**Kick-off: geared five-phase stepper motor unit with holding brake**

We sell motion parts from a catalogue to small machine builders, laboratories and workshops. They build index tables, belt feeds and small lifts. They want one ready unit that positions without feedback and doesn't drop its load when the power goes. Plan for 5,000 units a year.

**Output**
- 60 mm frame, 7.2:1 reduction, 3.9 N m rated. That is 8 kg on a pulley of 50 mm radius.
- Top speed is 250 rpm under light load. Rated torque and top speed needn't hold together.
- One full step turns the output 0.1°. Lost motion is at most 20 arc minutes each way, also when parked.
- With no power it holds the rated load, with 1.5 times the rated torque available.
- It takes a belt pull of 200 N at the middle of the key for 8,000 h at top speed.

**Customer's machine**
- A 10 mm plate with a 37 mm pilot bore, and four M5 screws on a 70 mm circle.
- Pulleys with a 12 mm bore, for a shaft that ends 38 mm ahead of the mounting face. The customer fits a 4 x 4 x 25 key at the shaft's tip.
- A five-phase driver on 24 V, 1.4 A a phase. The unit draws at most 19 W at standstill, with the brake released.
- The brake must also release when hot, on 21.6 V.
- Latching plugs of 4.2 mm pitch, six-way for the motor and two-way for the brake, on at least 500 mm of lead. All leads leave on one side.

**Room and surroundings**
- Within 60 x 60 mm, cable exits aside, and at most 150 mm behind the mounting face.
- At most 2 kg.
- Indoors and dry, IP30.

Processes and suppliers are open.

---

## What 8 kg on a belt asks of the rotor

The load gives 8 × 9.81 × 0.05 = 3.9 N m. Through 7.2:1 at an assumed 90% efficiency, the rotor must supply 0.60 N m. It turns at 1,800 rpm for 250 rpm at the output. A 0.1° output step is 0.72° at the rotor, or 500 steps a turn.

The belt pulls 25.5 mm ahead of the mounting face. Parked, 1.5 × 3.9 = 5.9 N m at the output is 0.81 N m at the rotor.

## Everything on one axis

| Choice | Taken | Alternative, at the brief's limits |
|---|---|---|
| Reduction | Three planets, 60 N at each mesh | One 15:108 pair of module 0.4 carries 3.9 / 0.0216 = 181 N on one mesh. It also sets the motor 24.6 mm off the axis, outside the frame |
| Brake | On the rotor | On the output, the same lining needs 5.9 / (2 × 0.4 × 0.0183) = 400 N of springs, more than its coil can pull |
| Output bearings | Centres 14 mm apart | Touching, the front one carries 983 N and lasts about 1,700 h |

From the front come gearhead (35 mm), motor (to 92 mm) and covered brake (to 136 mm).

## A ratio from 15, 39 and 93 teeth

The fixed ring gives 1 + 93/15 = 7.2. Module 0.4 puts the planets at 10.8 mm radius inside a 52 mm ring. Each pin carries 3.9 / (3 × 0.0108) = 120 N, and each mesh half of that. Over an 8 mm face, with a form factor of about 0.3, tooth bending is 60 / (8 × 0.4 × 0.3) = 63 MPa.

Each mesh has 0.04 mm of play and each bush 0.03 mm. At the pins that is 0.07 / 10.8, or 22 arc minutes in all and 11 each way.

The ring is pressed into the housing to centre it. Three M3 screws clamp it under the bearing carrier and take its torque. A dowel only clocks the parts.

## The belt pull stays in one bore

Two 6901 bearings sit in a single bore of the bearing carrier, so their seats are in line. The front one carries 200 × 37.5 / 14 = 536 N. With a rating of about 2.89 kN it lasts (2,890 / 536)³ = 157 million turns, or 10,400 h.

The pilot cap clamps the outer rings and leaves a 0.3 mm seam at its root. The inner spacer is 0.04 mm shorter than the outer, so closing the inner rings with a chosen shim and a circlip removes the play.

## Keeping a 0.075 mm air gap

Fifty rotor teeth and ten poles give the 0.72° step. Opposite poles are alike, so their side pulls cancel. An axial magnet lies between two toothed cups. The shaft is non-magnetic, since a magnetic one would bridge the magnet.

The stator is honed to 35 mm and the built rotor is ground to 34.85 mm between its shaft centres. Bracket spigots enter the honed bore, and each bearing seat is turned in the same chucking as its spigot. I estimate that errors take 0.045 mm of the gap at most. The estimated holding torque is 0.81 N m, against the 0.60 N m needed.

## Springs hold, the coil releases

Six springs of 22.3 N press an armature on a lining disc, and the disc on a fixed plate. At 18.3 mm mean radius and a friction of 0.4 they hold 134 × 2 × 0.4 × 0.0183 = 1.96 N m. The 0.81 N m is still there at a friction of 0.17.

Three spacers set the 0.15 mm gap. I estimate the coil's pull at 200 N when hot, on 21.6 V and across the widest gap. The springs push back with 134 N.

The disc floats on a square hub with 0.06 mm of play. That frees the parked rotor by about 0.8°, which adds 3 arc minutes each way at the output.

## Leads

A ring board joins opposite coils in series and the five phases in a pentagon. Counted by poles, the phases follow round it as 1, 3, 5, 2, 4, with all coils wound alike. The four fed phases then pull like 3.1 of one, where in the order of the poles they would pull like 0.7. At standstill the currents round this ring sum to zero, so the coils lose no more than with four phases at 1.4 A and one at rest. Five leads are laced to it and leave through a bush in the rear bracket. The two brake leads run straight from a potted hole in the brake body through a grommet in the cover, on the same side. Both sets are about 600 mm long. At 0.05 ohm each, the AWG24 motor leads lose up to 3 × 0.05 × 2.8² + 2 × 0.05 × 1.4² = 1.4 W.

## Materials and processes at 5,000 a year

| Pieces | Material | Process and what it asks |
|---|---|---|
| Gear housing, two brackets | Aluminium A380 | Die-cast with draft and cored pockets; fits turned |
| Bearing carrier, pilot cap | Aluminium 6061-T6 | Turned, fits in one chucking; the carrier is anodised |
| Output shaft | 42CrMo4 | Turned from tempered bar, milled, ground |
| Ring gear | 42CrMo4 | Turned, broached, hardened, ground outside |
| Planets, sun | 16MnCr5 | Turned, hobbed, case-hardened, ground |
| Planet pins | 100Cr6 | Turned, hardened, ground |
| Motor shaft | Stainless 303 | Turned, milled, ground |
| 114 laminations a unit | M400-50A | Progressive dies for 570,000 sheets a year; pegs lock each stack |
| Insulators | PA6-GF30 | Moulded, with drafted slot liners |
| Connection board | FR4 | Etched |
| Carrier plate, armature, fixed plate | DC01 | Stamped; the brake plates are ground flat |
| Brake body, all spacers | 11SMnPb30 | Turned |
| Brake hub | Sintered steel | Pressed, sized, tapped |
| Friction disc | Phenolic lining | Hot-pressed, faced, broached |
| Brake springs | Spring steel | Coiled |
| Cover | Aluminium 3003-H14 | Drawn in two draws, pierced, painted |

Bearings, bronze bushes, washers, magnet, screws, grommets and plugs are bought.

## Building and opening it

1. Hone and wind the stator, then solder the board and lace the leads.
2. Press and grind the rotor, then add its bearings and the sun.
3. Close the brackets with four tie screws and charge the magnet.
4. Build the output group and clamp it over the ring in the greased housing.
5. Turn the sun into mesh and drive four M4 screws from behind. The motor's relieved corners let the driver pass.
6. Close the brake aside, check its gap and screw it to the motor. Feed its coil while the hub goes in.
7. Snap the cover's open slot over the grommet, screw the cover on and crimp the plugs.

For service, three screws free the cover and expose the hub's set screws and the brake.

## Check against the brief

| Target | Result | Verdict |
|---|---|---|
| 3.9 N m | Teeth at 63 MPa; motor torque estimated | To be tested |
| 250 rpm, light load | 1,800 rpm at the rotor | To be tested |
| 7.2:1, 0.1° step | 0.72 / 7.2 = 0.1° | Met |
| Lost motion 20 arc minutes | 11 each way, 14 parked, both nominal | To be tested at the limits |
| 1.5 × holding | 1.96 N m against 0.81 at the rotor | To be tested, for friction |
| Release on 21.6 V, hot | About 200 N against 134 N | To be tested |
| 200 N for 8,000 h | Bearings 10,400 h | To be tested, for bushes and gears |
| Plate, pulley and key | 37 h7 pilot 10 mm proud, 12 h7 shaft ending 38 mm ahead, keyway 4 mm wide and 25 mm long, four M5 on a 70 mm circle | Met |
| 19 W | 8 × 0.55 × 1.4² + 24 × 0.33 = 16.5 W, cold; 8.6 × 1.24 + 7.9 / 1.24 = 17.1 W, 60 K warmer; 18.5 W with the leads' 1.4 W | To be tested warm, as copper gains resistance |
| Leads 500 mm, one side, plugs | About 600 mm, both exits on one side, six-way and two-way plugs of 4.2 mm pitch | Met |
| 60 x 60, 150 mm | 60 x 60, 136 mm | Met |
| 2 kg | 1.57 kg budgeted | To be weighed |
| IP30 | 0.36 mm round the shaft, 0.3 mm at the cover | To be tested |

I accept these weak spots:
- Torque falls with speed, so 250 rpm suits light loads only.
- The unit runs open loop, so a lost step goes unnoticed.
- The air gap keeps only about 0.03 mm in reserve.
- The planets run on plain bushes, which depend on their oil.

On a lift I can't accept the lost step: while the brake is held open, a motor out of step drops its 8 kg. So the catalogue must require every lift to have its own catch for the load, or a guard that keeps people from under it. That needs your consent, which I don't have yet, so lifts stay open. The drop until the brake bites, when the power goes, has to be tested.

design.py (build123d, millimetres) builds the pieces and their assembly, and ends with product, the parts list, where each made piece names the folder of its shop programs. Part 1 of 2:

FILE: design.py
"""Geared five-phase stepper actuator with a power-off brake: 60 mm frame, 7.2:1, 3.9 N m."""

import math

from build123d import *


# Most pieces are built along their own z, which points to the rear. A name that ends in _AT is a distance behind the mounting face.

# Frame
FRAME, FRAME_R = 60, 4.5
RELIEF, RELIEF_R, SHOULDER_R = 9.5, 4.8, 4  # corner reliefs of the motor
MOUNT_PCD, MOUNT_DEPTH, MOUNT_CSK = 70, 10, 6  # mounting face: four M5 on a 70 circle
GEARHEAD_L, FLANGE_L, FRONT_L, STACK_L, REAR_L, COVER_GAP, COVER_L = 35, 7, 11, 32, 13.7, 0.3, 44
MOTOR_AT = GEARHEAD_L
STACK_AT = MOTOR_AT + FRONT_L
REAR_AT = STACK_AT + STACK_L
COVER_AT = REAR_AT + REAR_L + COVER_GAP
LEAD = 0.4  # lead-in chamfers
SLIP, PRESS = 0.03, 0.025  # off and on a shaft's diameter
STOCK, CAST_R = 0.4, 0.8  # on the machined faces of castings, and in their corners
HOUSING_DRAFT, BRACKET_DRAFT, CORE_DRAFT = 0.6, 1.2, 3
CLEAR = {2.5: 2.9, 3: 3.4, 4: 4.5}
PITCH = {2.5: 0.45, 3: 0.5, 4: 0.7, 5: 0.8}

# Output end
PILOT_D, PILOT_L, CAP_HOLE = 37, 10, 12.7  # pilot 37 h7
SHAFT_D, SHAFT_L, SHAFT_CHAMFER = 12, 38, 0.5  # shaft 12 h7
H7, K5 = -0.01, 0.005  # the middle of a shaft's tolerance
KEY_W, KEY_DEPTH, KEY_L = 4, 2.5, 25
CENTRE_D, CENTRE_DRILL, CENTRE_DEPTH = 3.2, 1.6, 4  # centre hole of 60 degrees
OUTPUT_ANGLE = -30  # where the keyway stands; angles run clockwise as seen from the shaft
INSERT_D, INSERT_AT = 54, 1
FACE_PCD, FACE_CBORE, FACE_SINK = 46, 6, 3.5  # three M3
CAP_PCD, CAP_CBORE, CAP_SINK, CAP_ANGLE = 29, 5, 4, 60  # three M2.5
NOSE_D, CAP_T, CAP_THREAD = 34, 5.5, 7  # the cap slips over the bearing carrier's nose
CAP_GAP = 0.3  # the seam at the pilot's root: the cap lands on the front bearing, and so clamps both outer rings
B6901, B608 = (12, 24, 6, 15.8), (8, 22, 7, 12.5)  # bore, outside, width, inner ring's outside
OUT_SEAT, OUT_WIDTH = B6901[1:3]
# The bearings stand 14 apart: 200 N at mid-key put 536 N on the front one, which then lasts 10,400 h at 250 rpm.
FRONT_BEARING_AT, SPACER_L, OUT_LIP_D, OUT_LIP_L = -5, 8, 21, 1.5
PRELOAD = 0.04  # the inner spacer is so much shorter, which takes the play out of the pair, back to back
SHIM_D, SHIM_T, CIRCLIP_T, CIRCLIP_D, CIRCLIP_GROOVE = 18, 0.3, 1, 11.5, 1.1  # DIN 988 shim, chosen to fill the gap, and DIN 471 circlip
CLIP_ROOM = 2.3
SPACER_AT = FRONT_BEARING_AT + OUT_WIDTH
BACK_BEARING_AT = SPACER_AT + SPACER_L
COLLAR_AT = BACK_BEARING_AT + OUT_WIDTH
INNER_RING_AT = FRONT_BEARING_AT + PRELOAD
NOSE_AT = CAP_T + CAP_GAP - PILOT_L

# Planetary stage: 1 + 93 / 15 = 7.2. With 0.04 in each mesh and 0.03 in the bushes, the output has 11 arc minutes of backlash each way.
MODULE, SUN_Z, PLANET_Z, RING_Z, SHIFT, BACKLASH = 0.4, 15, 39, 93, 0.2, 0.02
RATIO = 1 + RING_Z / SUN_Z
ORBIT = MODULE * (SUN_Z + PLANET_Z) / 2
SUN_D, PLANET_D = MODULE * (SUN_Z + 2 + 2 * SHIFT), MODULE * (PLANET_Z + 2 - 2 * SHIFT)
RING_D, RING_PRESS, RING_BORE, RING_AT, RING_W = 52, 0.04, 36.4, 21, 9
DOWEL_D, DOWEL_L, DOWEL_ANGLE, DOWEL_PLAY, DOWEL_DEPTH = 3, 16, 12.5, 0.1, 3  # it clocks the ring gear and the bearing carrier
CARRIER_D, CARRIER_AT, CARRIER_T, COLLAR_D, GEAR_ROOM = 31, 17, 4, 15.5, 38
SUN_ROOM, SUN_ROOM_DEPTH = 9, 1
PLANET_W, BUSH_D, WASHER_D, WASHER_T, END_PLAY = 8, 8, 10, 0.5, 0.1
PIN_D, PIN_END_D, PIN_CSK = 5, 4, 4.5  # the bush is pressed in on a mandrel that leaves its bore at 5 H7; the play comes off the pin
PLATE_T, PLATE_HOLE = 2, 10
SUN_W, SUN_SHANK_D, SUN_SHANK_L, SUN_KNURL, SUN_KNURL_L = 10, 5, 10, 0.08, 6
JOIN_DEPTH = 11  # M4 threads behind the mounting holes
POCKET_R, POCKET_W, POCKET_ARC, POCKET_DEPTH = 23, 5.4, 64, 2.5  # cored out of the housing's rear wall
WELL_PCD, WELL_ANGLE, WELL_D, WELL_DEPTH, PINS_MEET = 61.5, 10, 5.4, 19, 21  # cored out of its corners
SUN_AT = CARRIER_AT + CARRIER_T
PLANET_AT = SUN_AT + WASHER_T + END_PLAY / 2
PLATE_AT = SUN_AT + 2 * WASHER_T + PLANET_W + END_PLAY
FLOOR_AT = RING_AT + RING_W

# Motor: ten poles, 50 rotor teeth, 0.72 degrees a step
LAM_T, POLES, ROTOR_TEETH = 0.5, 10, 50
# The stacked stator is honed and the built rotor ground between its centres; spigots, seats and bearings then take 0.045 of the air gap at most.
STATOR_BORE, AIR_GAP, TOOTH_W, TOOTH_DEPTH = 35, 0.075, 0.9, 0.9
NECK_W, SHOE_U, YOKE_U = 4, 19.4, 25.4  # a pole's neck runs from its shoe to the yoke
POLE_TEETH, TOOTH_SHIFT = 4, (0, -2, -4, 4, 2)  # steps by which the teeth of each phase are set off
PEG_D, PEG_H, PEG_PRESS = 1.5, 0.25, 0.02  # half-sheared pegs lock each lamination into the next
POLE_PEG_PCD, ROTOR_PEG_PCD = 41, 24
TIE_PCD, TIE_ANGLE, TIE_SINK, TIE_DEPTH = 60, 31, 3.5, 7  # four M3
LINER_T, LINER_L, LINER_GAP, LINER_LIP, LINER_DRAFT = 1.1, 15.5, 0.1, 5.3, 0.5
SADDLE_T, FENCE_H, TAB_W, TAB_H, TAB_ANGLE = 1, 4.2, 3, 1.2, 72
COIL_T, WIRE_D, NEEDLE_WAY = 3, 0.4, 1.8  # neighbouring coils leave a way for the winding needle
TERMINAL_D, TERMINAL_L, TERMINAL_GRIP, TERMINAL_U, TERMINAL_V = 0.8, 5, 2, 19.4, 3.2
POST_D, POST_H, REST_W, WRAP_H = 2.4, 2.8, 3.6, 1.2
BOARD_D, BOARD_HOLE, BOARD_T, BOARD_FLAT, TERMINAL_HOLE, LEAD_HOLE, LEAD_R = 52.6, 36.8, 0.8, 25.3, 1, 0.9, 19.9
LEAD_ANGLES = {"blue": 342, "red": 234, "orange": 54, "green": 270, "black": 126}  # corners of the pentagon
LACING_ANGLES, LACING_R, LACING_D, LACING_HOLE = (162, 198), (20, 24.8), 0.6, 1  # the leads are laced to the board on both sides of their exit
CUP_LAMS, MAGNET_D, MAGNET_T, ROTOR_BORE, KNURL = 25, 30, 3, 10, 0.04
TONGUE_W, TONGUE_R, TONGUE_ROOM = 3, 4.25, 0.1  # each rotor lamination's tongue lies in the shaft's keyway
MOTOR_SHAFT_D, MOTOR_SEAT, MOTOR_WIDTH = B608[:3]
MOTOR_COLLAR_D, SHAFT_HOLE = 12, 15
BEARING_1_AT, BEARING_2_AT, WAVE_H, WAVE_T = 38, 80, 0.8, 0.25
MOTOR_PILOT_D, MOTOR_PILOT_L, SPIGOT_L = 36, 1.5, 1.4
COIL_ROOM, FRONT_ROOM, REAR_ROOM = 54, 6.2, 12.5
HUB_GROOVE, HUB_GROOVE_DEPTH = (26, 31.4), 7
LUG_W, LUG_H, HUB_ROOM, HUB_ROOM_DEPTH = 6.5, 3, 36, 2
STEP = 360 / ROTOR_TEETH / POLES
STATOR_LAMS = round(STACK_L / LAM_T)
ROTOR_D = STATOR_BORE - 2 * AIR_GAP
ROTOR_L = 2 * CUP_LAMS * LAM_T + MAGNET_T
ROTOR_AT = STACK_AT + (STACK_L - ROTOR_L) / 2
MOTOR_SHAFT_AT = SUN_AT + SUN_W
BOARD_AT = REAR_AT + FENCE_H
COIL_V = NECK_W / 2 + LINER_GAP + LINER_T

# Brake, rated 0.8 N m or more: six springs of 22 N on two faces at 18.3 mm hold 1.9 N m at a static friction of 0.4, and 0.83 N m at 0.17.
# The coil pulls 290 N cold, and 200 N when hot, on 21.6 V and across the widest gap.
# The braked rotor is free by 0.8 degrees, where 3.6 would lose it a tooth.
COVER_T, COVER_R, COVER_LAP, COVER_PLAY = 0.8, 2.5, 3.5, 0.4  # wall, lap and play
BRAKE_D, BRAKE_L, BRAKE_BORE, BRAKE_PCD, BRAKE_GAP = 53, 19, 15, 47, 0.15
BRAKE_SINK, BRAKE_PLAY, HEAD_SLOT = 2, 0.1, 6.3  # the body's recess in the rear bracket, and the way in for its screws
GROOVE_ID, GROOVE_OD, GROOVE_DEPTH, POTTING_T, POTTING_SINK = 28.5, 40.5, 15, 1.2, 0.3
FIXED_D, FIXED_T, FIXED_HOLE = 55, 2.4, 17.5
DISC_D, DISC_T, LINING_ID, DISC_RELIEF, DISC_PLAY, DISC_STOCK = 40, 5, 33, 0.5, 0.06, 0.3
ARMATURE_T, ARMATURE_HOLE, GUIDE_D, GUIDE_BORE, GUIDE_PLAY = 2.4, 17, 5.5, 2.7, 0.2
GUIDE_ANGLE, GUIDE_SEAT, GUIDE_SEAT_DEPTH, GUIDE_SPIGOT, GUIDE_THREAD = 60, 4, 2, 1.5, 7  # three M2.5 close the brake
HUB_AF, HUB_R, HUB_AT, HUB_L, FLAT = 12, 1.5, 114, 9.2, 7.5
HUB_COLLAR_D, HUB_COLLAR_L, SET_SCREW_L, FLAT_ANGLES = 19, 5.5, 5, (0, 90)  # an M3 set screw on each flat
SHAFT_END_AT, TAIL_CENTRE = 129, 2  # centre hole
SPRINGS, SPRING_PCD, SPRING_POCKET, SPRING_DEPTH = 6, 21.5, 4.4, 10
SPRING_D, SPRING_WIRE, SPRING_COILS, SPRING_FREE = 4, 0.7, 9, 13.1
OUTLET_D, LEAD_PITCH = 3.8, 1.6  # the brake leads leave through the body's side, facing the grommet
PILLAR_L, PILLAR_D, PILLAR_PCD = 12, 4.2, 27
PANEL_D, PANEL_SLOPE, BRIM_R, FOOT_R = 34.5, 30, 3, 2
BRAKE_AT = COVER_AT + COVER_LAP - BRAKE_SINK
POLE_AT = BRAKE_AT + BRAKE_L
ARMATURE_AT = POLE_AT + BRAKE_GAP
DISC_AT = ARMATURE_AT + ARMATURE_T
FIXED_AT = DISC_AT + DISC_T
GUIDE_L = FIXED_AT - POLE_AT
PANEL_AT = FIXED_AT + PILLAR_L
SET_SCREW_AT = HUB_AT + HUB_L + HUB_COLLAR_L / 2
SPRING_L = SPRING_DEPTH + BRAKE_GAP

# Leads: both exits lie on the -x side
BUSH_AT, BUSH_HOLE, BUSH_FLANGE = 84.5, 7, 9
BUSH_BORE, BUSH_WALL, BUSH_L = 5.2, 3.7, 4.4  # it squeezes the jacket
GROMMET_AT, GROMMET_HOLE, GROMMET_FLANGE, GROMMET_LIP = 99.5, 6, 9.5, 8
GROMMET_BORE, SLOT_W, SLOT_FLARE = 1.2, 5.2, 0.8  # it squeezes each lead, and the cover's open slot snaps over it
JACKET_D, SLEEVE_D, CORE_D = 5.5, 8.5, 1.4
WAY, PLUG_BODY, PLUG_NOSE, SILO = 4.2, 10, 9.6, 3.7  # latching plugs of 4.2 mm pitch
CONTACT, CRIMP_ROOM, CRIMP_AT = 2, 3.2, 3


def polar(r, angle):
    return r * math.cos(math.radians(angle)), r * math.sin(math.radians(angle))


def circle_of(pcd, count, start=0):
    return [polar(pcd / 2, start + 360 * k / count) for k in range(count)]


def turned(point, angle):
    return polar(math.hypot(*point), math.degrees(math.atan2(point[1], point[0])) + angle)


def slope(angle):
    return math.tan(math.radians(angle))


MOUNT_HOLES = circle_of(MOUNT_PCD, 4, 45)
FACE_HOLES = circle_of(FACE_PCD, 3)
CAP_HOLES = circle_of(CAP_PCD, 3, CAP_ANGLE)
DOWEL_HOLE = polar(FACE_PCD / 2, DOWEL_ANGLE)
PIN_HOLES = circle_of(2 * ORBIT, 3)
TIE_HOLES = [polar(TIE_PCD / 2, a) for a in (TIE_ANGLE, 180 - TIE_ANGLE, 180 + TIE_ANGLE, -TIE_ANGLE)]
BRAKE_HOLES = circle_of(BRAKE_PCD, 3)
GUIDE_HOLES = circle_of(BRAKE_PCD, 3, GUIDE_ANGLE)
SPRING_HOLES = circle_of(SPRING_PCD, SPRINGS, 30)
PILLAR_HOLES = circle_of(PILLAR_PCD, 3, GUIDE_ANGLE)
POLE_ANGLES = [360 * k / POLES for k in range(POLES)]
STATOR_PEGS = [*circle_of(POLE_PEG_PCD, POLES), *((y, x) for x, y in TIE_HOLES)]
ROTOR_PEGS = circle_of(ROTOR_PEG_PCD, 4, 45)
TAILS = [(TERMINAL_U, side * TERMINAL_V) for side in (-1, 1)]
TERMINALS = [turned(tail, angle) for angle in POLE_ANGLES for tail in TAILS]
LACING_HOLES = [polar(r, angle) for angle in LACING_ANGLES for r in LACING_R]


# Sketches and cutters that several pieces share

STANDING = (Align.CENTER, Align.CENTER, Align.MIN)


def section(*points):
    """Half a lengthwise section through (diameter, z) points, to be revolved."""
    with BuildSketch(Plane.XZ) as half:
        Polygon(*[(d / 2, z) for d, z in points], align=None)
    return half.sketch


def bore(points):
    """The section of the room inside a bore."""
    return section((0, points[0][1]), *points, (0, points[-1][1]))


def wall(d, z0, z1, front=0, rear=0):
    """A diameter from z0 to z1 with chamfered ends; a bore's chamfers are negative."""
    return ([(d - 2 * front, z0)] if front else []) + [(d, z0 + abs(front)), (d, z1 - abs(rear))] + ([(d - 2 * rear, z1)] if rear else [])


def drill_depth(size, depth):
    """How deep the full drill goes under a blind thread."""
    return depth + 3 * PITCH[size]


def tapped(size, depth, mouth=0, through=False):
    """A tapped hole that goes down from z = 0, with its countersink and the drill's point."""
    core, deep = size - PITCH[size], drill_depth(size, depth)
    top = [(mouth, 0), (size, (size - mouth) / 2)] if mouth else [(size, 0)]
    end = [] if through else [(core, -depth), (core, -deep), (0, -deep - core / 2 / slope(70))]
    with BuildPart() as hole:
        revolve(section((0, 0), *top, (size, -depth), *(end or [(0, -depth)])), Axis.Z)
    return hole.part


def from_front(z, points):
    return Locations(*[Location((x, y, z), (180, 0, 0)) for x, y in points])


def from_rear(z, points):
    return Locations(*[(x, y, z) for x, y in points])


def motor_outline(z=0, inset=0):
    """The square with its four corners relieved."""
    with BuildSketch(Plane.XY.offset(z)) as outline:
        Rectangle(FRAME - 2 * inset, FRAME - 2 * inset)
        with GridLocations(FRAME, FRAME, 2, 2):
            RectangleRounded(2 * (RELIEF + inset), 2 * (RELIEF + inset), RELIEF_R + inset, mode=Mode.SUBTRACT)
        fillet([v for v in outline.vertices() if max(abs(v.X), abs(v.Y)) > FRAME / 2 - inset - 0.01], SHOULDER_R - inset)
    return outline.sketch


def drafted_outline(z0, z1):
    return [motor_outline(z0), motor_outline(z1, (z1 - z0) * slope(BRACKET_DRAFT))]


def flank(teeth, shift, thinner, root, tip, count=3):
    """(radius, angle from the tooth's middle) along an involute flank of 20 degrees."""
    pitch, pressure = MODULE * teeth / 2, math.radians(20)
    base = pitch * math.cos(pressure)
    half = (MODULE * (math.pi / 2 + 2 * shift * math.tan(pressure)) - thinner) / (2 * pitch) + math.tan(pressure) - pressure
    low = max(root, base)
    radii = [low + (tip - low) * k / (count - 1) for k in range(count)]
    points = [(r, math.degrees(half - math.tan(a := math.acos(base / r)) + a)) for r in radii]
    return [(root, points[0][1])] * (root < base) + points


def gear_outline(teeth, points):
    """A wheel with one tooth on +x."""
    (root, foot), (tip, land) = points[0], points[-1]
    with BuildLine(mode=Mode.PRIVATE) as tooth:
        for side in (-1, 1):
            run = [polar(r, side * a) for r, a in points]
            if len(run) > 3:
                Line(run[0], run[1])
            ThreePointArc(*run[-3:])
        Line(polar(tip, -land), polar(tip, land))
        Line(polar(root, foot), polar(root, 360 / teeth - foot))
    with BuildSketch() as outline:
        make_face([edge.rotate(Axis.Z, 360 * k / teeth) for k in range(teeth) for edge in tooth.edges()])
    return outline.sketch


def spur(teeth, shift):
    return gear_outline(teeth, flank(teeth, shift, BACKLASH, MODULE * (teeth / 2 - 1.25 + shift), MODULE * (teeth / 2 + 1 + shift)))


def ring(outside, inside, length, edge=0):
    """The section of a plain ring."""
    return section(*wall(outside, 0, length, edge, edge), *wall(inside, 0, length, -edge, -edge)[::-1])


# Gearhead

HOUSING_BORE = [*wall(INSERT_D, 0, RING_AT + 0.5, -0.3), *wall(RING_D, RING_AT + 0.5, FLOOR_AT, -LEAD), *wall(MOTOR_PILOT_D, FLOOR_AT, GEARHEAD_L, -LEAD, -LEAD)]


def housing_core():
    """What the die's front half forms: the three bores and the leads of the mounting holes."""
    with BuildPart() as core:
        revolve(bore([(INSERT_D - 0.5, -STOCK), (INSERT_D - 1.7, RING_AT), (RING_D - 0.6, RING_AT + 0.4), (RING_D - 1.4, FLOOR_AT - STOCK),
                      (MOTOR_PILOT_D - 0.6, FLOOR_AT - STOCK), (MOTOR_PILOT_D - 1.4, GEARHEAD_L + STOCK)]), Axis.Z)
        fillet(core.edges().filter_by(GeomType.CIRCLE).group_by(Axis.Z)[-2].sort_by(SortBy.RADIUS)[-1], CAST_R)
        with from_rear(-STOCK, MOUNT_HOLES):
            Cone(2, 1.3, PINS_MEET + STOCK, align=STANDING)
    return core.part


def housing_casting():
    with BuildPart() as casting:
        with BuildSketch(Plane.XY.offset(-STOCK)):
            RectangleRounded(FRAME, FRAME, FRAME_R)
        extrude(amount=GEARHEAD_L + 2 * STOCK, taper=HOUSING_DRAFT)
        add(housing_core(), mode=Mode.SUBTRACT)
        # Pockets thin the rear wall between the three screws
        with BuildSketch(Plane.XY.offset(GEARHEAD_L + STOCK)):
            for angle in (60, 180, 300):
                SlotArc(CenterArc((0, 0), POCKET_R, angle - POCKET_ARC / 2, POCKET_ARC, mode=Mode.PRIVATE), POCKET_W)
        extrude(amount=-POCKET_DEPTH - STOCK, taper=2 * CORE_DRAFT, mode=Mode.SUBTRACT)
        fillet(casting.edges().filter_by_position(Axis.Z, GEARHEAD_L - POCKET_DEPTH - 0.01, GEARHEAD_L - POCKET_DEPTH + 0.01), CAST_R)
        with from_front(GEARHEAD_L + STOCK, MOUNT_HOLES):
            Cone(1.6, 1.1, GEARHEAD_L + STOCK - PINS_MEET, align=STANDING, mode=Mode.SUBTRACT)
        with from_front(GEARHEAD_L + STOCK, circle_of(WELL_PCD, 4, 45 - WELL_ANGLE) + circle_of(WELL_PCD, 4, 45 + WELL_ANGLE)):
            Cone(WELL_D / 2, WELL_D / 2 - 0.9, WELL_DEPTH, align=STANDING, mode=Mode.SUBTRACT)
    return casting.part


def make_gear_housing():
    with BuildPart() as housing:
        add(housing_casting())
        split(bisect_by=Plane.XY, keep=Keep.TOP)
        split(bisect_by=Plane.XY.offset(GEARHEAD_L), keep=Keep.BOTTOM)
        revolve(bore(HOUSING_BORE), Axis.Z, mode=Mode.SUBTRACT)
        mount, join, face = tapped(5, MOUNT_DEPTH, MOUNT_CSK), tapped(4, JOIN_DEPTH, 4.4), tapped(3, GEARHEAD_L - FLOOR_AT, through=True)
        with from_front(0, MOUNT_HOLES):
            add(mount, mode=Mode.SUBTRACT)
        with from_rear(GEARHEAD_L, MOUNT_HOLES):
            add(join, mode=Mode.SUBTRACT)
        with from_rear(GEARHEAD_L, FACE_HOLES):
            add(face, mode=Mode.SUBTRACT)
        with from_rear(GEARHEAD_L, [DOWEL_HOLE]):
            CounterSinkHole(DOWEL_D / 2, DOWEL_D / 2 + 0.3, GEARHEAD_L - FLOOR_AT, 90)
    return housing.part


INSERT_L, INSERT_SEAT, INSERT_WEB = RING_AT - INSERT_AT, COLLAR_AT - INSERT_AT, COLLAR_AT + OUT_LIP_L - INSERT_AT
NOSE_L = INSERT_AT - NOSE_AT
INSERT_OUTSIDE = [*wall(NOSE_D - SLIP, -NOSE_L, 0, 0.3), *wall(INSERT_D - SLIP, 0, INSERT_L, 0.2, LEAD)]
INSERT_BORE = [*wall(OUT_SEAT, -NOSE_L, INSERT_SEAT, -0.3), *wall(OUT_LIP_D, INSERT_SEAT, INSERT_WEB)]
INSERT_ROOM = wall(GEAR_ROOM, INSERT_WEB, INSERT_L, 0, -LEAD)


def make_bearing_carrier():
    """Both output bearings lie in one bore; z = 0 is the face that shows."""
    with BuildPart() as carrier:
        revolve(section(*INSERT_OUTSIDE, *INSERT_ROOM[::-1], *INSERT_BORE[::-1]), Axis.Z)
        with from_front(0, FACE_HOLES):
            CounterBoreHole(CLEAR[3] / 2, FACE_CBORE / 2, FACE_SINK)
        thread = tapped(2.5, CAP_THREAD)
        with from_front(-NOSE_L, CAP_HOLES):
            add(thread, mode=Mode.SUBTRACT)
        with from_rear(INSERT_L, [DOWEL_HOLE]):
            CounterSinkHole(DOWEL_D / 2 + DOWEL_PLAY, DOWEL_D / 2 + LEAD, DOWEL_DEPTH, 90)
    return carrier.part


CAP_L, CAP_SEAT = PILOT_L + INSERT_AT - CAP_GAP, PILOT_L + FRONT_BEARING_AT
CAP_OUTSIDE = wall(PILOT_D + H7, 0, CAP_L, 0.3, 0.3)
CAP_BORE = [*wall(CAP_HOLE, 0, CAP_SEAT - CLIP_ROOM), *wall(OUT_LIP_D, CAP_SEAT - CLIP_ROOM, CAP_SEAT), *wall(OUT_SEAT + 0.2, CAP_SEAT, CAP_T), *wall(NOSE_D, CAP_T, CAP_L, 0, -0.3)]


def make_pilot_cap():
    with BuildPart() as cap:
        revolve(section(*CAP_OUTSIDE, *CAP_BORE[::-1]), Axis.Z)
        with from_front(0, CAP_HOLES):
            CounterBoreHole(CLEAR[2.5] / 2, CAP_CBORE / 2, CAP_SINK)
    return cap.part


GROOVE_AT = INNER_RING_AT - SHIM_T - CIRCLIP_T
OUTPUT_OUTSIDE = [*wall(SHAFT_D + H7, -SHAFT_L, GROOVE_AT, SHAFT_CHAMFER), *wall(CIRCLIP_D, GROOVE_AT, GROOVE_AT + CIRCLIP_GROOVE),
                  *wall(SHAFT_D + K5, GROOVE_AT + CIRCLIP_GROOVE, COLLAR_AT), *wall(COLLAR_D, COLLAR_AT, CARRIER_AT), *wall(CARRIER_D, CARRIER_AT, SUN_AT, LEAD, LEAD)]


def make_output_shaft():
    """Shaft and planet carrier in one; z = 0 is the mounting face."""
    with BuildPart() as shaft:
        revolve(bore(OUTPUT_OUTSIDE), Axis.Z)
        cone, drilled = (CENTRE_D - CENTRE_DRILL) / 2 / slope(30) - SHAFT_L, CENTRE_DEPTH - SHAFT_L
        revolve(section((0, -SHAFT_L), (CENTRE_D, -SHAFT_L), *wall(CENTRE_DRILL, cone, drilled), (0, drilled + CENTRE_DRILL / 2 / slope(70))), Axis.Z, mode=Mode.SUBTRACT)
        with BuildSketch(Plane.YZ.offset(SHAFT_D / 2 - KEY_DEPTH)):
            with Locations((0, -SHAFT_L)):
                SlotOverall(2 * KEY_L, KEY_W, rotation=90)
        extrude(amount=KEY_DEPTH, mode=Mode.SUBTRACT)
        with from_rear(SUN_AT, [(0, 0)]):
            Hole(SUN_ROOM / 2, SUN_ROOM_DEPTH)
        with from_rear(SUN_AT, PIN_HOLES):
            CounterSinkHole(PIN_END_D / 2, PIN_CSK / 2, CARRIER_T, 90)
    return shaft.part


INNER_SPACER, OUTER_SPACER = (COLLAR_D, SHAFT_D + 0.1, SPACER_L - PRELOAD), (OUT_SEAT - 0.1, OUT_LIP_D, SPACER_L)


def make_inner_spacer():
    with BuildPart() as spacer:
        revolve(ring(*INNER_SPACER, 0.2), Axis.Z)
    return spacer.part


def make_outer_spacer():
    with BuildPart() as spacer:
        revolve(ring(*OUTER_SPACER, 0.2), Axis.Z)
    return spacer.part


RING_OUTSIDE = wall(RING_D + RING_PRESS, 0, RING_W, LEAD, LEAD)
RING_FLANK = flank(RING_Z, -SHIFT, -BACKLASH, RING_BORE / 2, MODULE * (RING_Z / 2 + 1.25 - SHIFT))


def make_ring_gear():
    with BuildPart() as gear:
        revolve(section(*RING_OUTSIDE, (RING_BORE - 1, RING_W), (RING_BORE - 1, 0)), Axis.Z)
        extrude(gear_outline(RING_Z, RING_FLANK), RING_W, dir=(0, 0, 1), mode=Mode.SUBTRACT)
        with from_front(0, FACE_HOLES):
            Hole(CLEAR[3] / 2)
        with from_rear(RING_W, [DOWEL_HOLE]):
            CounterSinkHole((DOWEL_D + DOWEL_PLAY) / 2, DOWEL_D / 2 + LEAD, counter_sink_angle=90)
    return gear.part


def make_planet():
    with BuildPart() as gear:
        extrude(spur(PLANET_Z, -SHIFT), PLANET_W, dir=(0, 0, 1))
        revolve(bore(wall(BUSH_D, 0, PLANET_W, -0.3, -0.3)), Axis.Z, mode=Mode.SUBTRACT)
    return gear.part


PIN_L = PLATE_AT - SUN_AT
PIN_OUTSIDE = [*wall(PIN_END_D + PRESS, -CARRIER_T, 0, LEAD), *wall(PIN_D - SLIP, 0, PIN_L), *wall(PIN_END_D + PRESS, PIN_L, PIN_L + PLATE_T, 0, 0.3)]


def make_planet_pin():
    """Both ends are pressed in up to a shoulder, which sets the planet's end play."""
    with BuildPart() as pin:
        revolve(bore(PIN_OUTSIDE), Axis.Z)
    return pin.part


def make_carrier_plate():
    with BuildPart() as plate:
        with BuildSketch():
            Circle(CARRIER_D / 2)
            Circle(PLATE_HOLE / 2, mode=Mode.SUBTRACT)
        extrude(amount=PLATE_T)
        with from_front(0, PIN_HOLES):
            CounterSinkHole(PIN_END_D / 2, PIN_CSK / 2, counter_sink_angle=90)
    return plate.part


SUN_TIP = wall(SUN_D, 0, SUN_W, 0.6)
SUN_SHANK = [*wall(SUN_SHANK_D + SUN_KNURL, SUN_W, SUN_W + SUN_KNURL_L), *wall(SUN_SHANK_D, SUN_W + SUN_KNURL_L, SUN_W + SUN_SHANK_L, 0, LEAD)]


def make_sun_pinion():
    """The shank's ground end centres it, and its hard straight knurl cuts into the soft motor shaft."""
    with BuildPart() as pinion:
        extrude(spur(SUN_Z, SHIFT), SUN_W, dir=(0, 0, 1))
        # The chamfer leads the teeth into mesh
        revolve(section(SUN_TIP[0], (SUN_D + 1, 0), (SUN_D + 1, SUN_TIP[1][1] + 0.5)), Axis.Z, mode=Mode.SUBTRACT)
        revolve(bore(SUN_SHANK), Axis.Z)
    return pinion.part


# Motor

def hub_core(z, way, room, seat, end):
    """The section of the cored inside of a bracket whose stator face lies at z: the coil room, the groove in the hub, and the bearing seat."""
    lean, top, face = 2 * slope(CORE_DRAFT), z - way * (SPIGOT_L + STOCK), z - way * STOCK
    hub, (inner, outer) = STATOR_BORE + 0.5, HUB_GROOVE
    floor, groove, ledge = z + way * room, top + way * HUB_GROOVE_DEPTH, seat - way * STOCK
    corners = [(COIL_ROOM - lean * room, floor), (hub + lean * room, floor), (outer - lean * HUB_GROOVE_DEPTH, groove), (inner + lean * HUB_GROOVE_DEPTH, groove), (MOTOR_SEAT - 1.5, ledge)]
    with BuildSketch(Plane.XZ) as core:
        points = [(0, z - 5 * way), (COIL_ROOM, z - 5 * way), (COIL_ROOM, face), *corners[:2], (hub, top), (outer, top), *corners[2:4], (inner, top),
                  (MOTOR_SEAT - 0.5, top), corners[4], (SHAFT_HOLE - 0.6, ledge), (SHAFT_HOLE - 1.4, end), (0, end)]
        Polygon(*[(d / 2, height) for d, height in points], align=None)
        fillet([v for v in core.vertices() if any(math.dist((2 * v.X, v.Y), corner) < 0.01 for corner in corners)], CAST_R)
    return core.sketch


def stator_face(z, way):
    """The turned face and the spigot that enters the stator's bore, from the spigot's tip outward."""
    spigot, tip = STATOR_BORE - SLIP, z - way * SPIGOT_L
    return [(spigot - 0.4, tip), (spigot, tip + way * 0.2), (spigot, z), (1.5 * FRAME, z)]


FRONT_SEAT = BEARING_1_AT - MOTOR_AT
FRONT_PILOT = [*wall(MOTOR_PILOT_D - SLIP, -MOTOR_PILOT_L, 0, LEAD), (1.5 * FRAME, 0)]
FRONT_BORE = [*wall(SHAFT_HOLE, -MOTOR_PILOT_L, FRONT_SEAT), *wall(MOTOR_SEAT, FRONT_SEAT, FRONT_L + SPIGOT_L, 0, -LEAD)]


def faced_off(points, way):
    """All that lies beyond a turned face."""
    return section((0, points[0][1]), *points, (points[-1][0], points[0][1] + 5 * way), (0, points[0][1] + 5 * way))


def front_pins():
    """What the die's front half forms: the leads of the eight screw holes."""
    with BuildPart() as pins:
        with from_rear(-STOCK, MOUNT_HOLES):
            Cone(2, 1.55, FLANGE_L + STOCK, align=STANDING)
        with from_rear(-STOCK, TIE_HOLES):
            Cone(2.7, 2.35, TIE_SINK, align=STANDING)
        fillet(pins.edges().filter_by_position(Axis.Z, TIE_SINK - STOCK - 0.01, TIE_SINK - STOCK + 0.01), CAST_R)
    return pins.part


def front_core():
    with BuildPart() as core:
        revolve(hub_core(FRONT_L, -1, FRONT_ROOM, FRONT_SEAT, -MOTOR_PILOT_L - STOCK), Axis.Z)
    return core.part


def front_casting():
    with BuildPart() as casting:
        with BuildSketch(Plane.XY.offset(FLANGE_L)):
            RectangleRounded(FRAME, FRAME, FRAME_R)
        extrude(amount=-FLANGE_L - STOCK, taper=BRACKET_DRAFT)
        loft(drafted_outline(FLANGE_L, FRONT_L + STOCK), ruled=True)
        revolve(bore([(MOTOR_PILOT_D + 0.6, -MOTOR_PILOT_L - STOCK), (MOTOR_PILOT_D + 1, 0), (MOTOR_PILOT_D + 1, FRONT_L + SPIGOT_L + STOCK)]), Axis.Z)
        add([front_core(), front_pins()], mode=Mode.SUBTRACT)
    return casting.part


def make_front_bracket():
    with BuildPart() as bracket:
        add(front_casting())
        revolve(faced_off(FRONT_PILOT, -1), Axis.Z, mode=Mode.SUBTRACT)
        revolve(faced_off(stator_face(FRONT_L, -1), 1), Axis.Z, mode=Mode.SUBTRACT)
        revolve(bore(FRONT_BORE), Axis.Z, mode=Mode.SUBTRACT)
        with from_front(0, MOUNT_HOLES):
            Hole(CLEAR[4] / 2)
        with from_front(0, TIE_HOLES):
            CounterBoreHole(CLEAR[3] / 2, FACE_CBORE / 2, TIE_SINK)
    return bracket.part


BRAKE_SEAT, REAR_SEAT = BRAKE_AT - REAR_AT, BEARING_2_AT + MOTOR_WIDTH + WAVE_H - REAR_AT
REAR_END, HUB_FLOOR = BRAKE_SEAT + BRAKE_SINK, BRAKE_SEAT - HUB_ROOM_DEPTH
BRAKE_RECESS = wall(BRAKE_D, BRAKE_SEAT, REAR_END, 0, -LEAD)
REAR_SPIGOT = [*wall(FRAME - 2 * COVER_T - COVER_PLAY, REAR_L, REAR_END, 0, 0.6)[::-1], (1.5 * FRAME, REAR_L)]
REAR_BORE = [*wall(MOTOR_SEAT, -SPIGOT_L, REAR_SEAT, -LEAD), *wall(SHAFT_HOLE, REAR_SEAT, REAR_END)]


def rear_core():
    with BuildPart() as core:
        revolve(hub_core(0, 1, REAR_ROOM, REAR_SEAT, HUB_FLOOR), Axis.Z)
        # Lugs take the brake's screws
        with BuildSketch(Plane.XY.offset(REAR_ROOM + 0.5)):
            with PolarLocations(BRAKE_PCD / 2 + 1.2, 3):
                SlotCenterToCenter(2.4, LUG_W)
        extrude(amount=-LUG_H - 0.5, taper=2 * CORE_DRAFT, mode=Mode.SUBTRACT)
    return core.part


def rear_casting():
    with BuildPart() as casting:
        end = REAR_END + STOCK
        loft(drafted_outline(-STOCK, REAR_L + STOCK), ruled=True)
        revolve(bore([(MOTOR_PILOT_D + 1, -SPIGOT_L - STOCK), (MOTOR_PILOT_D + 1, REAR_L), (FRAME - 0.9, REAR_L), (FRAME - 1.2, end)]), Axis.Z)
        revolve(bore([(HUB_ROOM - 4, HUB_FLOOR), (HUB_ROOM, BRAKE_SEAT + STOCK), (BRAKE_D - 1, BRAKE_SEAT + STOCK), (BRAKE_D - 0.6, end)]), Axis.Z, mode=Mode.SUBTRACT)
        for floor in (HUB_FLOOR, BRAKE_SEAT + STOCK):
            fillet(casting.edges().filter_by_position(Axis.Z, floor - 0.01, floor + 0.01).sort_by(SortBy.LENGTH)[-1], CAST_R)
        add(rear_core(), mode=Mode.SUBTRACT)
    return casting.part


def make_rear_bracket():
    with BuildPart() as bracket:
        add(rear_casting())
        revolve(faced_off(stator_face(0, 1), -1), Axis.Z, mode=Mode.SUBTRACT)
        revolve(faced_off(REAR_SPIGOT, 1), Axis.Z, mode=Mode.SUBTRACT)
        revolve(bore(REAR_BORE), Axis.Z, mode=Mode.SUBTRACT)
        revolve(bore(BRAKE_RECESS), Axis.Z, mode=Mode.SUBTRACT)
        tie = tapped(3, TIE_DEPTH, 3.4)
        with from_front(0, TIE_HOLES):
            add(tie, mode=Mode.SUBTRACT)
        with from_rear(BRAKE_SEAT, BRAKE_HOLES):
            Hole(3 / 2)
        with BuildSketch(Plane.YZ.offset(-FRAME / 2)):
            with Locations((0, BUSH_AT - REAR_AT)):
                Circle(BUSH_HOLE / 2)
        extrude(amount=5, mode=Mode.SUBTRACT)
    return bracket.part


def pole_teeth(k):
    """The angles of a pole's teeth, at the rotor's pitch. Opposite poles are alike, so that their pulls on the rotor cancel."""
    return [POLE_ANGLES[k] + STEP * TOOTH_SHIFT[k % 5] + 360 / ROTOR_TEETH * (n - (POLE_TEETH - 1) / 2) for n in range(POLE_TEETH)]


def wedge(r0, r1, a0, a1):
    return polar(r0, a0), polar(r1, a0), polar(r1, a1), polar(r0, a1)


def stator_sheet(stock=0):
    """The outline, which is the same turned half round or turned over; stock is for the hone."""
    inner, half = STATOR_BORE / 2, math.degrees(TOOTH_W / STATOR_BORE)
    with BuildSketch() as slots:
        RegularPolygon(YOKE_U, POLES, major_radius=False, rotation=180 / POLES)
        RegularPolygon(SHOE_U, POLES, major_radius=False, rotation=180 / POLES, mode=Mode.SUBTRACT)
        with PolarLocations(YOKE_U, POLES):
            Rectangle(YOKE_U, NECK_W, mode=Mode.SUBTRACT)
        fillet(slots.vertices(), 0.3)
    with BuildSketch() as sheet:
        add(motor_outline())
        add(slots.sketch, mode=Mode.SUBTRACT)
        Circle(inner - stock, mode=Mode.SUBTRACT)
        for k in range(POLES):
            teeth = pole_teeth(k)
            for a, b in zip(teeth, teeth[1:]):
                Polygon(*wedge(inner - 1, inner + TOOTH_DEPTH, a + half, b - half), align=None, mode=Mode.SUBTRACT)
            Polygon(*wedge(inner - 1, SHOE_U + 2, teeth[-1] + half, pole_teeth((k + 1) % POLES)[0] - half), align=None, mode=Mode.SUBTRACT)
        with Locations(*TIE_HOLES):
            Circle(CLEAR[3] / 2, mode=Mode.SUBTRACT)
    return sheet.sketch


def rotor_sheet(stock=0):
    """The teeth stand a quarter pitch off the tongue, so that a cup which is turned over lies half a pitch from the other; stock is for the wheel."""
    with BuildSketch() as sheet:
        Circle(ROTOR_D / 2 + stock)
        with PolarLocations(ROTOR_D / 2, ROTOR_TEETH, 90 / ROTOR_TEETH):
            SlotOverall(2 * TOOTH_DEPTH + 0.2, math.pi * ROTOR_D / ROTOR_TEETH - TOOTH_W, mode=Mode.SUBTRACT)
        Circle(ROTOR_BORE / 2, mode=Mode.SUBTRACT)
        with Locations((TONGUE_R + 1, 0)):
            Rectangle(2, TONGUE_W - SLIP)
    return sheet.sketch


def pegged(sheet, pegs):
    """A lamination with a pit below and a peg above at each interlock."""
    with BuildPart() as lamination:
        extrude(sheet, LAM_T, dir=(0, 0, 1))
        with from_rear(LAM_T, pegs):
            Cylinder((PEG_D + PEG_PRESS) / 2, PEG_H, align=STANDING)
        with from_front(0, pegs):
            Hole(PEG_D / 2, PEG_H)
    return lamination.part


def pierced(sheet, pegs):
    """The last lamination of a stack takes the pegs in plain holes, and leaves its end flat."""
    with BuildPart() as lamination:
        extrude(sheet, LAM_T, dir=(0, 0, 1))
        with from_front(0, pegs):
            Hole(PEG_D / 2)
    return lamination.part


def make_stator_lamination():
    return pegged(stator_sheet(), STATOR_PEGS)


def make_stator_end_lamination():
    return pierced(stator_sheet(), STATOR_PEGS)


def make_rotor_lamination():
    return pegged(rotor_sheet(), ROTOR_PEGS)


def make_rotor_end_lamination():
    return pierced(rotor_sheet(), ROTOR_PEGS)


def make_insulator():
    """Ten slot liners below z = 0; saddles and fences for the coil ends, and posts for the terminal pins, above it."""
    near, far, neck, corner = SHOE_U + LINER_GAP, YOKE_U - LINER_GAP, NECK_W / 2 + LINER_GAP, slope(180 / POLES)
    half = [(far - LINER_T, COIL_V), (near + LINER_T, COIL_V), (near + LINER_T, LINER_LIP), (near, LINER_LIP), (near, neck), (far, neck)]
    other = [turned((u, -v), 360 / POLES) for u, v in half[::-1]]
    with BuildPart() as insulator:
        with BuildSketch():
            with PolarLocations(0, POLES):
                Polygon(*half, (far, far * corner), *other, (far - LINER_T, (far - LINER_T) * corner), align=None)
        extrude(amount=LINER_L, dir=(0, 0, -1), taper=LINER_DRAFT)
        with BuildSketch():
            RegularPolygon(far, POLES, major_radius=False, rotation=180 / POLES)
        fence = extrude(amount=FENCE_H, taper=LINER_DRAFT, mode=Mode.PRIVATE)
        with BuildSketch():
            RegularPolygon(far - LINER_T, POLES, major_radius=False, rotation=180 / POLES)
        add(fence - extrude(amount=FENCE_H, taper=-LINER_DRAFT, mode=Mode.PRIVATE))
        with BuildSketch():
            with PolarLocations(near + LINER_T / 2, POLES):
                Rectangle(LINER_T, 2 * LINER_LIP)
        extrude(amount=POST_H, taper=LINER_DRAFT)
        # The board rests on the middle of each inner fence, and the wire passes beside it to the pins
        with BuildSketch(Plane.XY.offset(POST_H)):
            with PolarLocations(near + LINER_T / 2, POLES):
                Rectangle(LINER_T - 0.1, REST_W)
        extrude(amount=FENCE_H - POST_H, taper=1)
        with from_rear(0, TERMINALS):
            Cone(POST_D / 2 - 0.05, POST_D / 2 - 0.08, POST_H, align=STANDING)
        with from_rear(POST_H, TERMINALS):
            Hole(TERMINAL_D / 2, TERMINAL_GRIP)
        with BuildSketch():
            with PolarLocations((near + far) / 2, POLES):
                Rectangle(far - near - LINER_T, 2 * COIL_V)
        extrude(amount=SADDLE_T)
        # Two tabs clock the board
        with BuildSketch(Plane.XY.offset(FENCE_H)):
            with PolarLocations(far - LINER_T / 2, 2, TAB_ANGLE):
                Rectangle(LINER_T - 0.2, TAB_W)
        extrude(amount=TAB_H, taper=1)
    return insulator.part


def make_stator_coil():
    """45 turns round the pole on +x, deeper where the slot is wider, with each end wrapped round its pin; z = 0 is the stack's middle."""
    near, far, length = SHOE_U + LINER_GAP + LINER_T, YOKE_U - LINER_GAP - LINER_T, STACK_L + 2 * SADDLE_T
    wrap = STACK_L / 2 + POST_H + 0.1
    with BuildPart() as coil:
        for u in (near, far):
            with BuildSketch(Plane.YZ.offset(u)):
                RectangleRounded(2 * u * slope(180 / POLES) - NEEDLE_WAY / math.cos(math.pi / POLES), length + 2 * COIL_T, COIL_T - 0.5)
        loft(ruled=True)
        with BuildSketch(Plane.YZ.offset(near)):
            Rectangle(2 * COIL_V, length)
        extrude(amount=far - near, mode=Mode.SUBTRACT)
        with BuildSketch(Plane.YZ.offset(TERMINAL_U)):
            with Locations(*[(v, wrap + WIRE_D) for _, v in TAILS]):
                Circle(WIRE_D / 2)
        extrude(amount=far - TERMINAL_U)
        with from_rear(wrap, TAILS):
            Cylinder(TERMINAL_D / 2 + WIRE_D, WRAP_H, align=STANDING)
            Cylinder(TERMINAL_D / 2, WRAP_H, align=STANDING, mode=Mode.SUBTRACT)
    return coil.part


def board_outline():
    with BuildSketch() as outline:
        Circle(BOARD_D / 2)
        Circle(BOARD_HOLE / 2, mode=Mode.SUBTRACT)
        with PolarLocations(YOKE_U - LINER_GAP - LINER_T + 2, 2, TAB_ANGLE):
            RectangleRounded(4, TAB_W + 1, 0.6, mode=Mode.SUBTRACT)
        with Locations((-BOARD_FLAT - 2, 0)):
            Rectangle(4, BOARD_D, mode=Mode.SUBTRACT)
    return outline.sketch


def make_connection_board():
    with BuildPart() as board:
        extrude(board_outline(), BOARD_T, dir=(0, 0, 1))
        with Locations(*TERMINALS):
            Hole(TERMINAL_HOLE / 2)
        with Locations(*LACING_HOLES):
            Hole(LACING_HOLE / 2)
        with Locations(*[polar(LEAD_R, a) for a in LEAD_ANGLES.values()]):
            Hole(LEAD_HOLE / 2)
    return board.part


JOURNAL_D, TAIL_D, TAIL_AT = MOTOR_SHAFT_D + K5, MOTOR_SHAFT_D + H7, BEARING_2_AT + MOTOR_WIDTH + 1
MOTOR_SHAFT_OUTSIDE = [
    *wall(JOURNAL_D, MOTOR_SHAFT_AT, BEARING_1_AT + MOTOR_WIDTH, LEAD), *wall(MOTOR_COLLAR_D, BEARING_1_AT + MOTOR_WIDTH, ROTOR_AT),
    *wall(ROTOR_BORE + KNURL, ROTOR_AT, ROTOR_AT + ROTOR_L), (ROTOR_BORE - 0.4, ROTOR_AT + ROTOR_L + 1), (ROTOR_BORE - 0.4, BEARING_2_AT),
    *wall(JOURNAL_D, BEARING_2_AT, TAIL_AT), *wall(TAIL_D, TAIL_AT, SHAFT_END_AT, 0, LEAD)]
KEYWAY_R = TONGUE_R - TONGUE_ROOM
SUN_SEAT_L, SUN_DRILL, SUN_DRILL_L = SUN_SHANK_L + 0.5, SUN_SHANK_D - 0.2, SUN_SHANK_L + 1.5


def flats(play):
    """What the two flats take off the shaft."""
    with BuildSketch() as cut:
        with Locations(*[Rot(0, 0, angle) * Pos(FLAT - MOTOR_SHAFT_D / 2 + play + 1, 0) for angle in FLAT_ANGLES]):
            Rectangle(2, MOTOR_SHAFT_D)
    return cut.sketch


def make_motor_shaft():
    """z = 0 is the mounting face. The rotor's seat is knurled, and its keyway clocks both cups."""
    with BuildPart() as shaft:
        revolve(bore(MOTOR_SHAFT_OUTSIDE), Axis.Z)
        seat, drilled = MOTOR_SHAFT_AT + SUN_SEAT_L, MOTOR_SHAFT_AT + SUN_DRILL_L
        revolve(section((0, MOTOR_SHAFT_AT), *wall(SUN_SHANK_D, MOTOR_SHAFT_AT, seat, -0.3), *wall(SUN_DRILL, seat, drilled), (0, drilled + SUN_DRILL / 2 / slope(70))), Axis.Z, mode=Mode.SUBTRACT)
        revolve(section((0, SHAFT_END_AT), (TAIL_CENTRE, SHAFT_END_AT), (0, SHAFT_END_AT - TAIL_CENTRE / 2 / slope(30))), Axis.Z, mode=Mode.SUBTRACT)
        with BuildSketch(Plane.YZ.offset(KEYWAY_R)):
            with Locations((0, (ROTOR_AT + BEARING_2_AT) / 2)):
                SlotCenterToCenter(BEARING_2_AT - ROTOR_AT, TONGUE_W, rotation=90)
        extrude(amount=TONGUE_W, mode=Mode.SUBTRACT)
        with BuildSketch(Plane.XY.offset(HUB_AT)):
            add(flats(0))
        extrude(amount=SHAFT_END_AT - HUB_AT, mode=Mode.SUBTRACT)
    return shaft.part


# Brake

BRAKE_OUTSIDE, BRAKE_INSIDE = wall(BRAKE_D - BRAKE_PLAY, 0, BRAKE_L, 0.3, 0.5), wall(BRAKE_BORE, 0, BRAKE_L, -0.3, -0.3)
OUTLET_DEPTH = POLE_AT - GROMMET_AT


def make_brake_body():
    """z = 0 is the pole face; the back stands on the motor."""
    with BuildPart() as body:
        revolve(section(*BRAKE_OUTSIDE, *BRAKE_INSIDE[::-1]), Axis.Z)
        revolve(ring(GROOVE_OD, GROOVE_ID, GROOVE_DEPTH), Axis.Z, mode=Mode.SUBTRACT)
        thread = tapped(2.5, GUIDE_THREAD)
        with from_front(0, SPRING_HOLES):
            Hole(SPRING_POCKET / 2, SPRING_DEPTH)
        with from_front(0, BRAKE_HOLES):
            Hole(CLEAR[3] / 2)
        with from_front(0, GUIDE_HOLES):
            Hole(GUIDE_SEAT / 2, GUIDE_SEAT_DEPTH)
            add(thread, mode=Mode.SUBTRACT)
        with BuildSketch(Plane.YZ.offset(-BRAKE_D / 2)):
            with Locations((0, OUTLET_DEPTH)):
                Circle(OUTLET_D / 2)
        extrude(amount=(BRAKE_D - GROOVE_OD) / 2 + 1, mode=Mode.SUBTRACT)
    return body.part


def make_brake_coil():
    """1225 turns, taped: 73 ohm."""
    with BuildPart() as coil:
        revolve(ring(GROOVE_OD - 0.2, GROOVE_ID + 0.2, GROOVE_DEPTH - POTTING_T - POTTING_SINK, 0.5), Axis.Z)
    return coil.part


def make_lead_potting():
    """It fills the outlet in the body's side and stands a little proud, so that the two leads never touch the steel; z = 0 is the coil's outside."""
    with BuildPart() as resin:
        with BuildSketch():
            Circle(OUTLET_D / 2)
            with GridLocations(1, LEAD_PITCH, 1, 2):
                Circle(CORE_D / 2, mode=Mode.SUBTRACT)
        extrude(amount=(BRAKE_D - GROOVE_OD) / 2 + POTTING_SINK)
    return resin.part


def slotted_disc(d, hole, *slots):
    """A plate of the brake, with three slots of each (angle, width) open at its rim."""
    with BuildSketch() as outline:
        Circle(d / 2)
        for angle, width in slots:
            with PolarLocations(BRAKE_PCD / 2 + 3, 3, angle):
                SlotCenterToCenter(6, width, mode=Mode.SUBTRACT)
        fillet([v for v in outline.vertices() if math.hypot(v.X, v.Y) > d / 2 - 0.01], 1.5)
        Circle(hole / 2, mode=Mode.SUBTRACT)
    return outline.sketch


def make_armature():
    with BuildPart() as armature:
        extrude(slotted_disc(BRAKE_D, ARMATURE_HOLE, (0, HEAD_SLOT), (GUIDE_ANGLE, GUIDE_D + GUIDE_PLAY)), ARMATURE_T, dir=(0, 0, 1))
    return armature.part


def make_fixed_plate():
    with BuildPart() as plate:
        extrude(slotted_disc(FIXED_D, FIXED_HOLE, (0, HEAD_SLOT)), FIXED_T, dir=(0, 0, 1))
        with from_front(0, GUIDE_HOLES):
            Hole(CLEAR[2.5] / 2)
        with from_front(0, PILLAR_HOLES):
            Hole(PILLAR_D / 2)
    return plate.part


def square(across):
    with BuildSketch() as outline:
        RectangleRounded(across, across, HUB_R + (across - HUB_AF) / 2)
    return outline.sketch

def disc_moulding():
    """With stock on both lining faces and in the square."""
    web, land, front, rear = LINING_ID - 2 * DISC_RELIEF, LINING_ID + 2 * DISC_STOCK, -DISC_STOCK, DISC_T + DISC_STOCK
    with BuildPart() as moulding:
        revolve(bore([(web, DISC_RELIEF), (land, front), (DISC_D - 0.2, front), (DISC_D, DISC_T / 2), (DISC_D - 0.2, rear), (land, rear), (web, DISC_T - DISC_RELIEF)]), Axis.Z)
        extrude(square(HUB_AF - DISC_STOCK), DISC_T, dir=(0, 0, 1), taper=-0.5, mode=Mode.SUBTRACT)
    return moulding.part


def make_friction_disc():
    """Faced to thickness, which keeps the air gap within 0.05, and broached to the hub."""
    with BuildPart() as disc:
        add(disc_moulding())
        split(bisect_by=Plane.XY, keep=Keep.TOP)
        split(bisect_by=Plane.XY.offset(DISC_T), keep=Keep.BOTTOM)
        extrude(square(HUB_AF + DISC_PLAY), DISC_T, dir=(0, 0, 1), mode=Mode.SUBTRACT)
    return disc.part


def hub_bore():
    with BuildSketch() as hole:
        Circle(MOTOR_SHAFT_D / 2 + SLIP)
        add(flats(SLIP), mode=Mode.SUBTRACT)
    return hole.sketch


def hub_form(stock=0):
    """The square, with a lead-in that stops short of the rim, and the collar behind it; stock is for sizing."""
    with BuildPart() as form:
        extrude(square(HUB_AF - 0.4).moved(Pos(Z=LEAD)), LEAD, dir=(0, 0, -1), taper=45)
        with BuildSketch(Plane.XY.offset(LEAD)):
            RectangleRounded(HUB_AF + 2 * stock, HUB_AF + 2 * stock, HUB_R + 2 * stock)
        extrude(amount=HUB_L - LEAD)
        revolve(bore(wall(HUB_COLLAR_D, HUB_L, HUB_L + HUB_COLLAR_L)), Axis.Z)
    return form.part


def make_brake_hub():
    """It stops at the end of the shaft's flats, and a set screw on each flat locks it."""
    with BuildPart() as hub:
        add(hub_form())
        extrude(hub_bore(), HUB_L + HUB_COLLAR_L, dir=(0, 0, 1), mode=Mode.SUBTRACT)
        with Locations(*[Pos(Z=SET_SCREW_AT - HUB_AT) * Rot(0, 0, angle) * Rot(0, 90, 0) for angle in FLAT_ANGLES]):
            Cylinder(3 / 2, HUB_COLLAR_D, align=STANDING, mode=Mode.SUBTRACT)
    return hub.part


GUIDE_OUTSIDE = [*wall(GUIDE_SEAT - 0.05, -GUIDE_SPIGOT, 0, 0.3), *wall(GUIDE_D, 0, GUIDE_L, 0, 0.3)]


def make_brake_spacer():
    """Its spigot stands in the pole face, and its length from the shoulder sets the air gap."""
    with BuildPart() as spacer:
        revolve(section(*GUIDE_OUTSIDE, *wall(GUIDE_BORE, -GUIDE_SPIGOT, GUIDE_L)[::-1]), Axis.Z)
    return spacer.part


def make_brake_spring():
    with BuildPart() as spring:
        revolve(ring(SPRING_D, SPRING_D - 2 * SPRING_WIRE, SPRING_L), Axis.Z)
    return spring.part


def cover_form(inset):
    """The cup's outside as a solid, or with an inset its inside."""
    r, end, panel = FRAME / 2 - inset, COVER_L - inset, PANEL_AT + COVER_T - COVER_AT - inset
    # The screws' heads lie in a sunk panel
    foot = (PANEL_D / 2 + inset * slope(PANEL_SLOPE / 2), panel)
    brim, edge = (foot[0] + (end - panel) / slope(PANEL_SLOPE), end), (r, end)
    with BuildPart() as form:
        with BuildSketch(Plane.XZ) as half:
            Polygon((0, 0), (r, 0), edge, brim, foot, (0, panel), align=None)
            for corner, radius in ((edge, COVER_R - inset), (brim, BRIM_R - inset), (foot, FOOT_R + inset)):
                fillet(half.vertices().sort_by_distance((*corner, 0))[0], radius)
        revolve(axis=Axis.Z)
    return form.part


SLOT_SIDE = [(SLOT_W / 2 + 2 * SLOT_FLARE, -SLOT_FLARE), (SLOT_W / 2, SLOT_FLARE), (SLOT_W / 2, GROMMET_AT - COVER_AT)]
COVER_SLOT = [*SLOT_SIDE, *((-y, z) for y, z in SLOT_SIDE[::-1])]


def make_cover():
    outside, inside = cover_form(0), cover_form(COVER_T)
    with BuildPart() as cover:
        add(outside)
        add(inside, mode=Mode.SUBTRACT)
        with from_rear(COVER_L, PILLAR_HOLES):
            Hole(CLEAR[3] / 2)
        with BuildSketch(Plane.YZ.offset(-FRAME / 2)):
            with Locations((0, GROMMET_AT - COVER_AT)):
                Circle(GROMMET_HOLE / 2)
            Polygon(*COVER_SLOT, align=None)
        extrude(amount=3, mode=Mode.SUBTRACT)
    return cover.part


# Bought parts

def make_inner_ring(size):
    hole, _, width, shoulder = size
    with BuildPart() as inner:
        revolve(section(*wall(hole, 0, width, -0.3, -0.3)[::-1], (shoulder, 0), *raceway(size, 0), (shoulder, width)), Axis.Z)
    return inner.part


def raceway(size, play):
    """The track of the balls in the inner ring."""
    width, shoulder = size[2:]
    return [(shoulder + play, width / 2 - 1.5), (shoulder - 1.4 + play, width / 2 - 0.6), (shoulder - 1.4 + play, width / 2 + 0.6), (shoulder + play, width / 2 + 1.5)]


def make_outer_ring(size):
    _, outside, width, shoulder = size
    with BuildPart() as outer:
        revolve(section(*wall(outside, 0, width, 0.3, 0.3), (outside - 3.4, width), (outside - 3.4, width - 0.3), (shoulder + 0.6, width - 0.3), (shoulder + 0.6, width / 2 + 1.5),
                        *raceway(size, 0.08)[::-1], (shoulder + 0.6, width / 2 - 1.5), (shoulder + 0.6, 0.3), (outside - 3.4, 0.3), (outside - 3.4, 0)), Axis.Z)
    return outer.part


def make_ring(outside, inside, length, edge=0):
    """Shims, washers, bushes, pillars, the magnet and the resin over the brake coil."""
    with BuildPart() as part:
        revolve(ring(outside, inside, length, edge), Axis.Z)
    return part.part


def make_screw(size, length):
    """ISO 4762."""
    head, key = {2.5: (4.5, 2), 3: (5.5, 2.5), 4: (7, 3)}[size]
    with BuildPart() as screw:
        revolve(bore([*wall(size, -length, 0, 0.12 * size), *wall(head, 0, size, 0, 0.08 * size)]), Axis.Z)
        with BuildSketch(Plane.XY.offset(size)):
            RegularPolygon(key / 2, 6, major_radius=False)
        extrude(amount=-0.55 * size, mode=Mode.SUBTRACT)
    return screw.part


def make_pan_screw():
    """ISO 7045 M3 x 6."""
    with BuildPart() as screw:
        revolve(bore([*wall(3, -6, 0, 0.36), (5.6, 0), (5.6, 1.1), (4.8, 1.9), (3.2, 2.4)]), Axis.Z)
        with BuildSketch(Plane.XY.offset(2.4)):
            Rectangle(3, 0.7)
            Rectangle(0.7, 3)
        extrude(amount=-1.4, mode=Mode.SUBTRACT)
    return screw.part


def make_circlip():
    """DIN 471 12 x 1."""
    with BuildPart() as clip:
        with BuildSketch():
            with Locations((-0.4, 0)):
                Circle(7.4)
            with Locations((7.2, 1.9), (7.2, -1.9)):
                Circle(1.6)
                Circle(0.85, mode=Mode.SUBTRACT)
            Circle(CIRCLIP_D / 2, mode=Mode.SUBTRACT)
            with Locations((7, 0)):
                Rectangle(5, 1, mode=Mode.SUBTRACT)
        extrude(amount=CIRCLIP_T)
    return clip.part


def make_set_screw():
    """ISO 4026 M3."""
    with BuildPart() as screw:
        revolve(bore(wall(3, -SET_SCREW_L, 0, 0.36)), Axis.Z)
        with BuildSketch():
            RegularPolygon(0.75, 6, major_radius=False)
        extrude(amount=-1.95, mode=Mode.SUBTRACT)
    return screw.part


def make_pin(d, length, edge):
    """The dowel and the terminal pins."""
    with BuildPart() as pin:
        revolve(bore(wall(d, 0, length, edge, edge)), Axis.Z)
    return pin.part


def make_lacing(leads):
    """A loop through two holes of the board and over the leads that lie side by side on it; z = 0 is the board's underside."""
    (inner, outer), under, over = LACING_R, -LACING_D / 2, BOARD_T + LACING_D / 2
    last = inner + LACING_D + leads * CORE_D
    top = [(outer, over + CORE_D)] if last > outer - LACING_D else [(outer, over + 0.2), (last - 0.4, over + CORE_D)]
    with BuildPart() as lacing:
        with BuildSketch(Plane.XZ) as loop:
            Polygon((inner, under), (outer, under), *top, (inner, over + CORE_D), align=None)
            room = offset(amount=-LACING_D / 2, kind=Kind.INTERSECTION, mode=Mode.PRIVATE)
            offset(loop.sketch, amount=LACING_D / 2)
            add(room, mode=Mode.SUBTRACT)
        extrude(amount=LACING_D / 2, both=True)
    return lacing.part


def make_wave_washer():
    """Three waves, as fitted; it stands 1.6 high when free."""
    rise = (WAVE_H - WAVE_T) / 2
    with BuildPart() as washer:
        for wave in range(3):
            for angle in range(120 * wave, 120 * wave + 121, 15):
                radial = (*polar(1, angle), 0)
                plane = Plane((*polar(9.9, angle), WAVE_H / 2 + rise * math.cos(math.radians(3 * angle))), radial, (*polar(1, angle + 90), 0))
                with BuildSketch(plane):
                    Rectangle(1.8, WAVE_T)
            loft()
    return washer.part
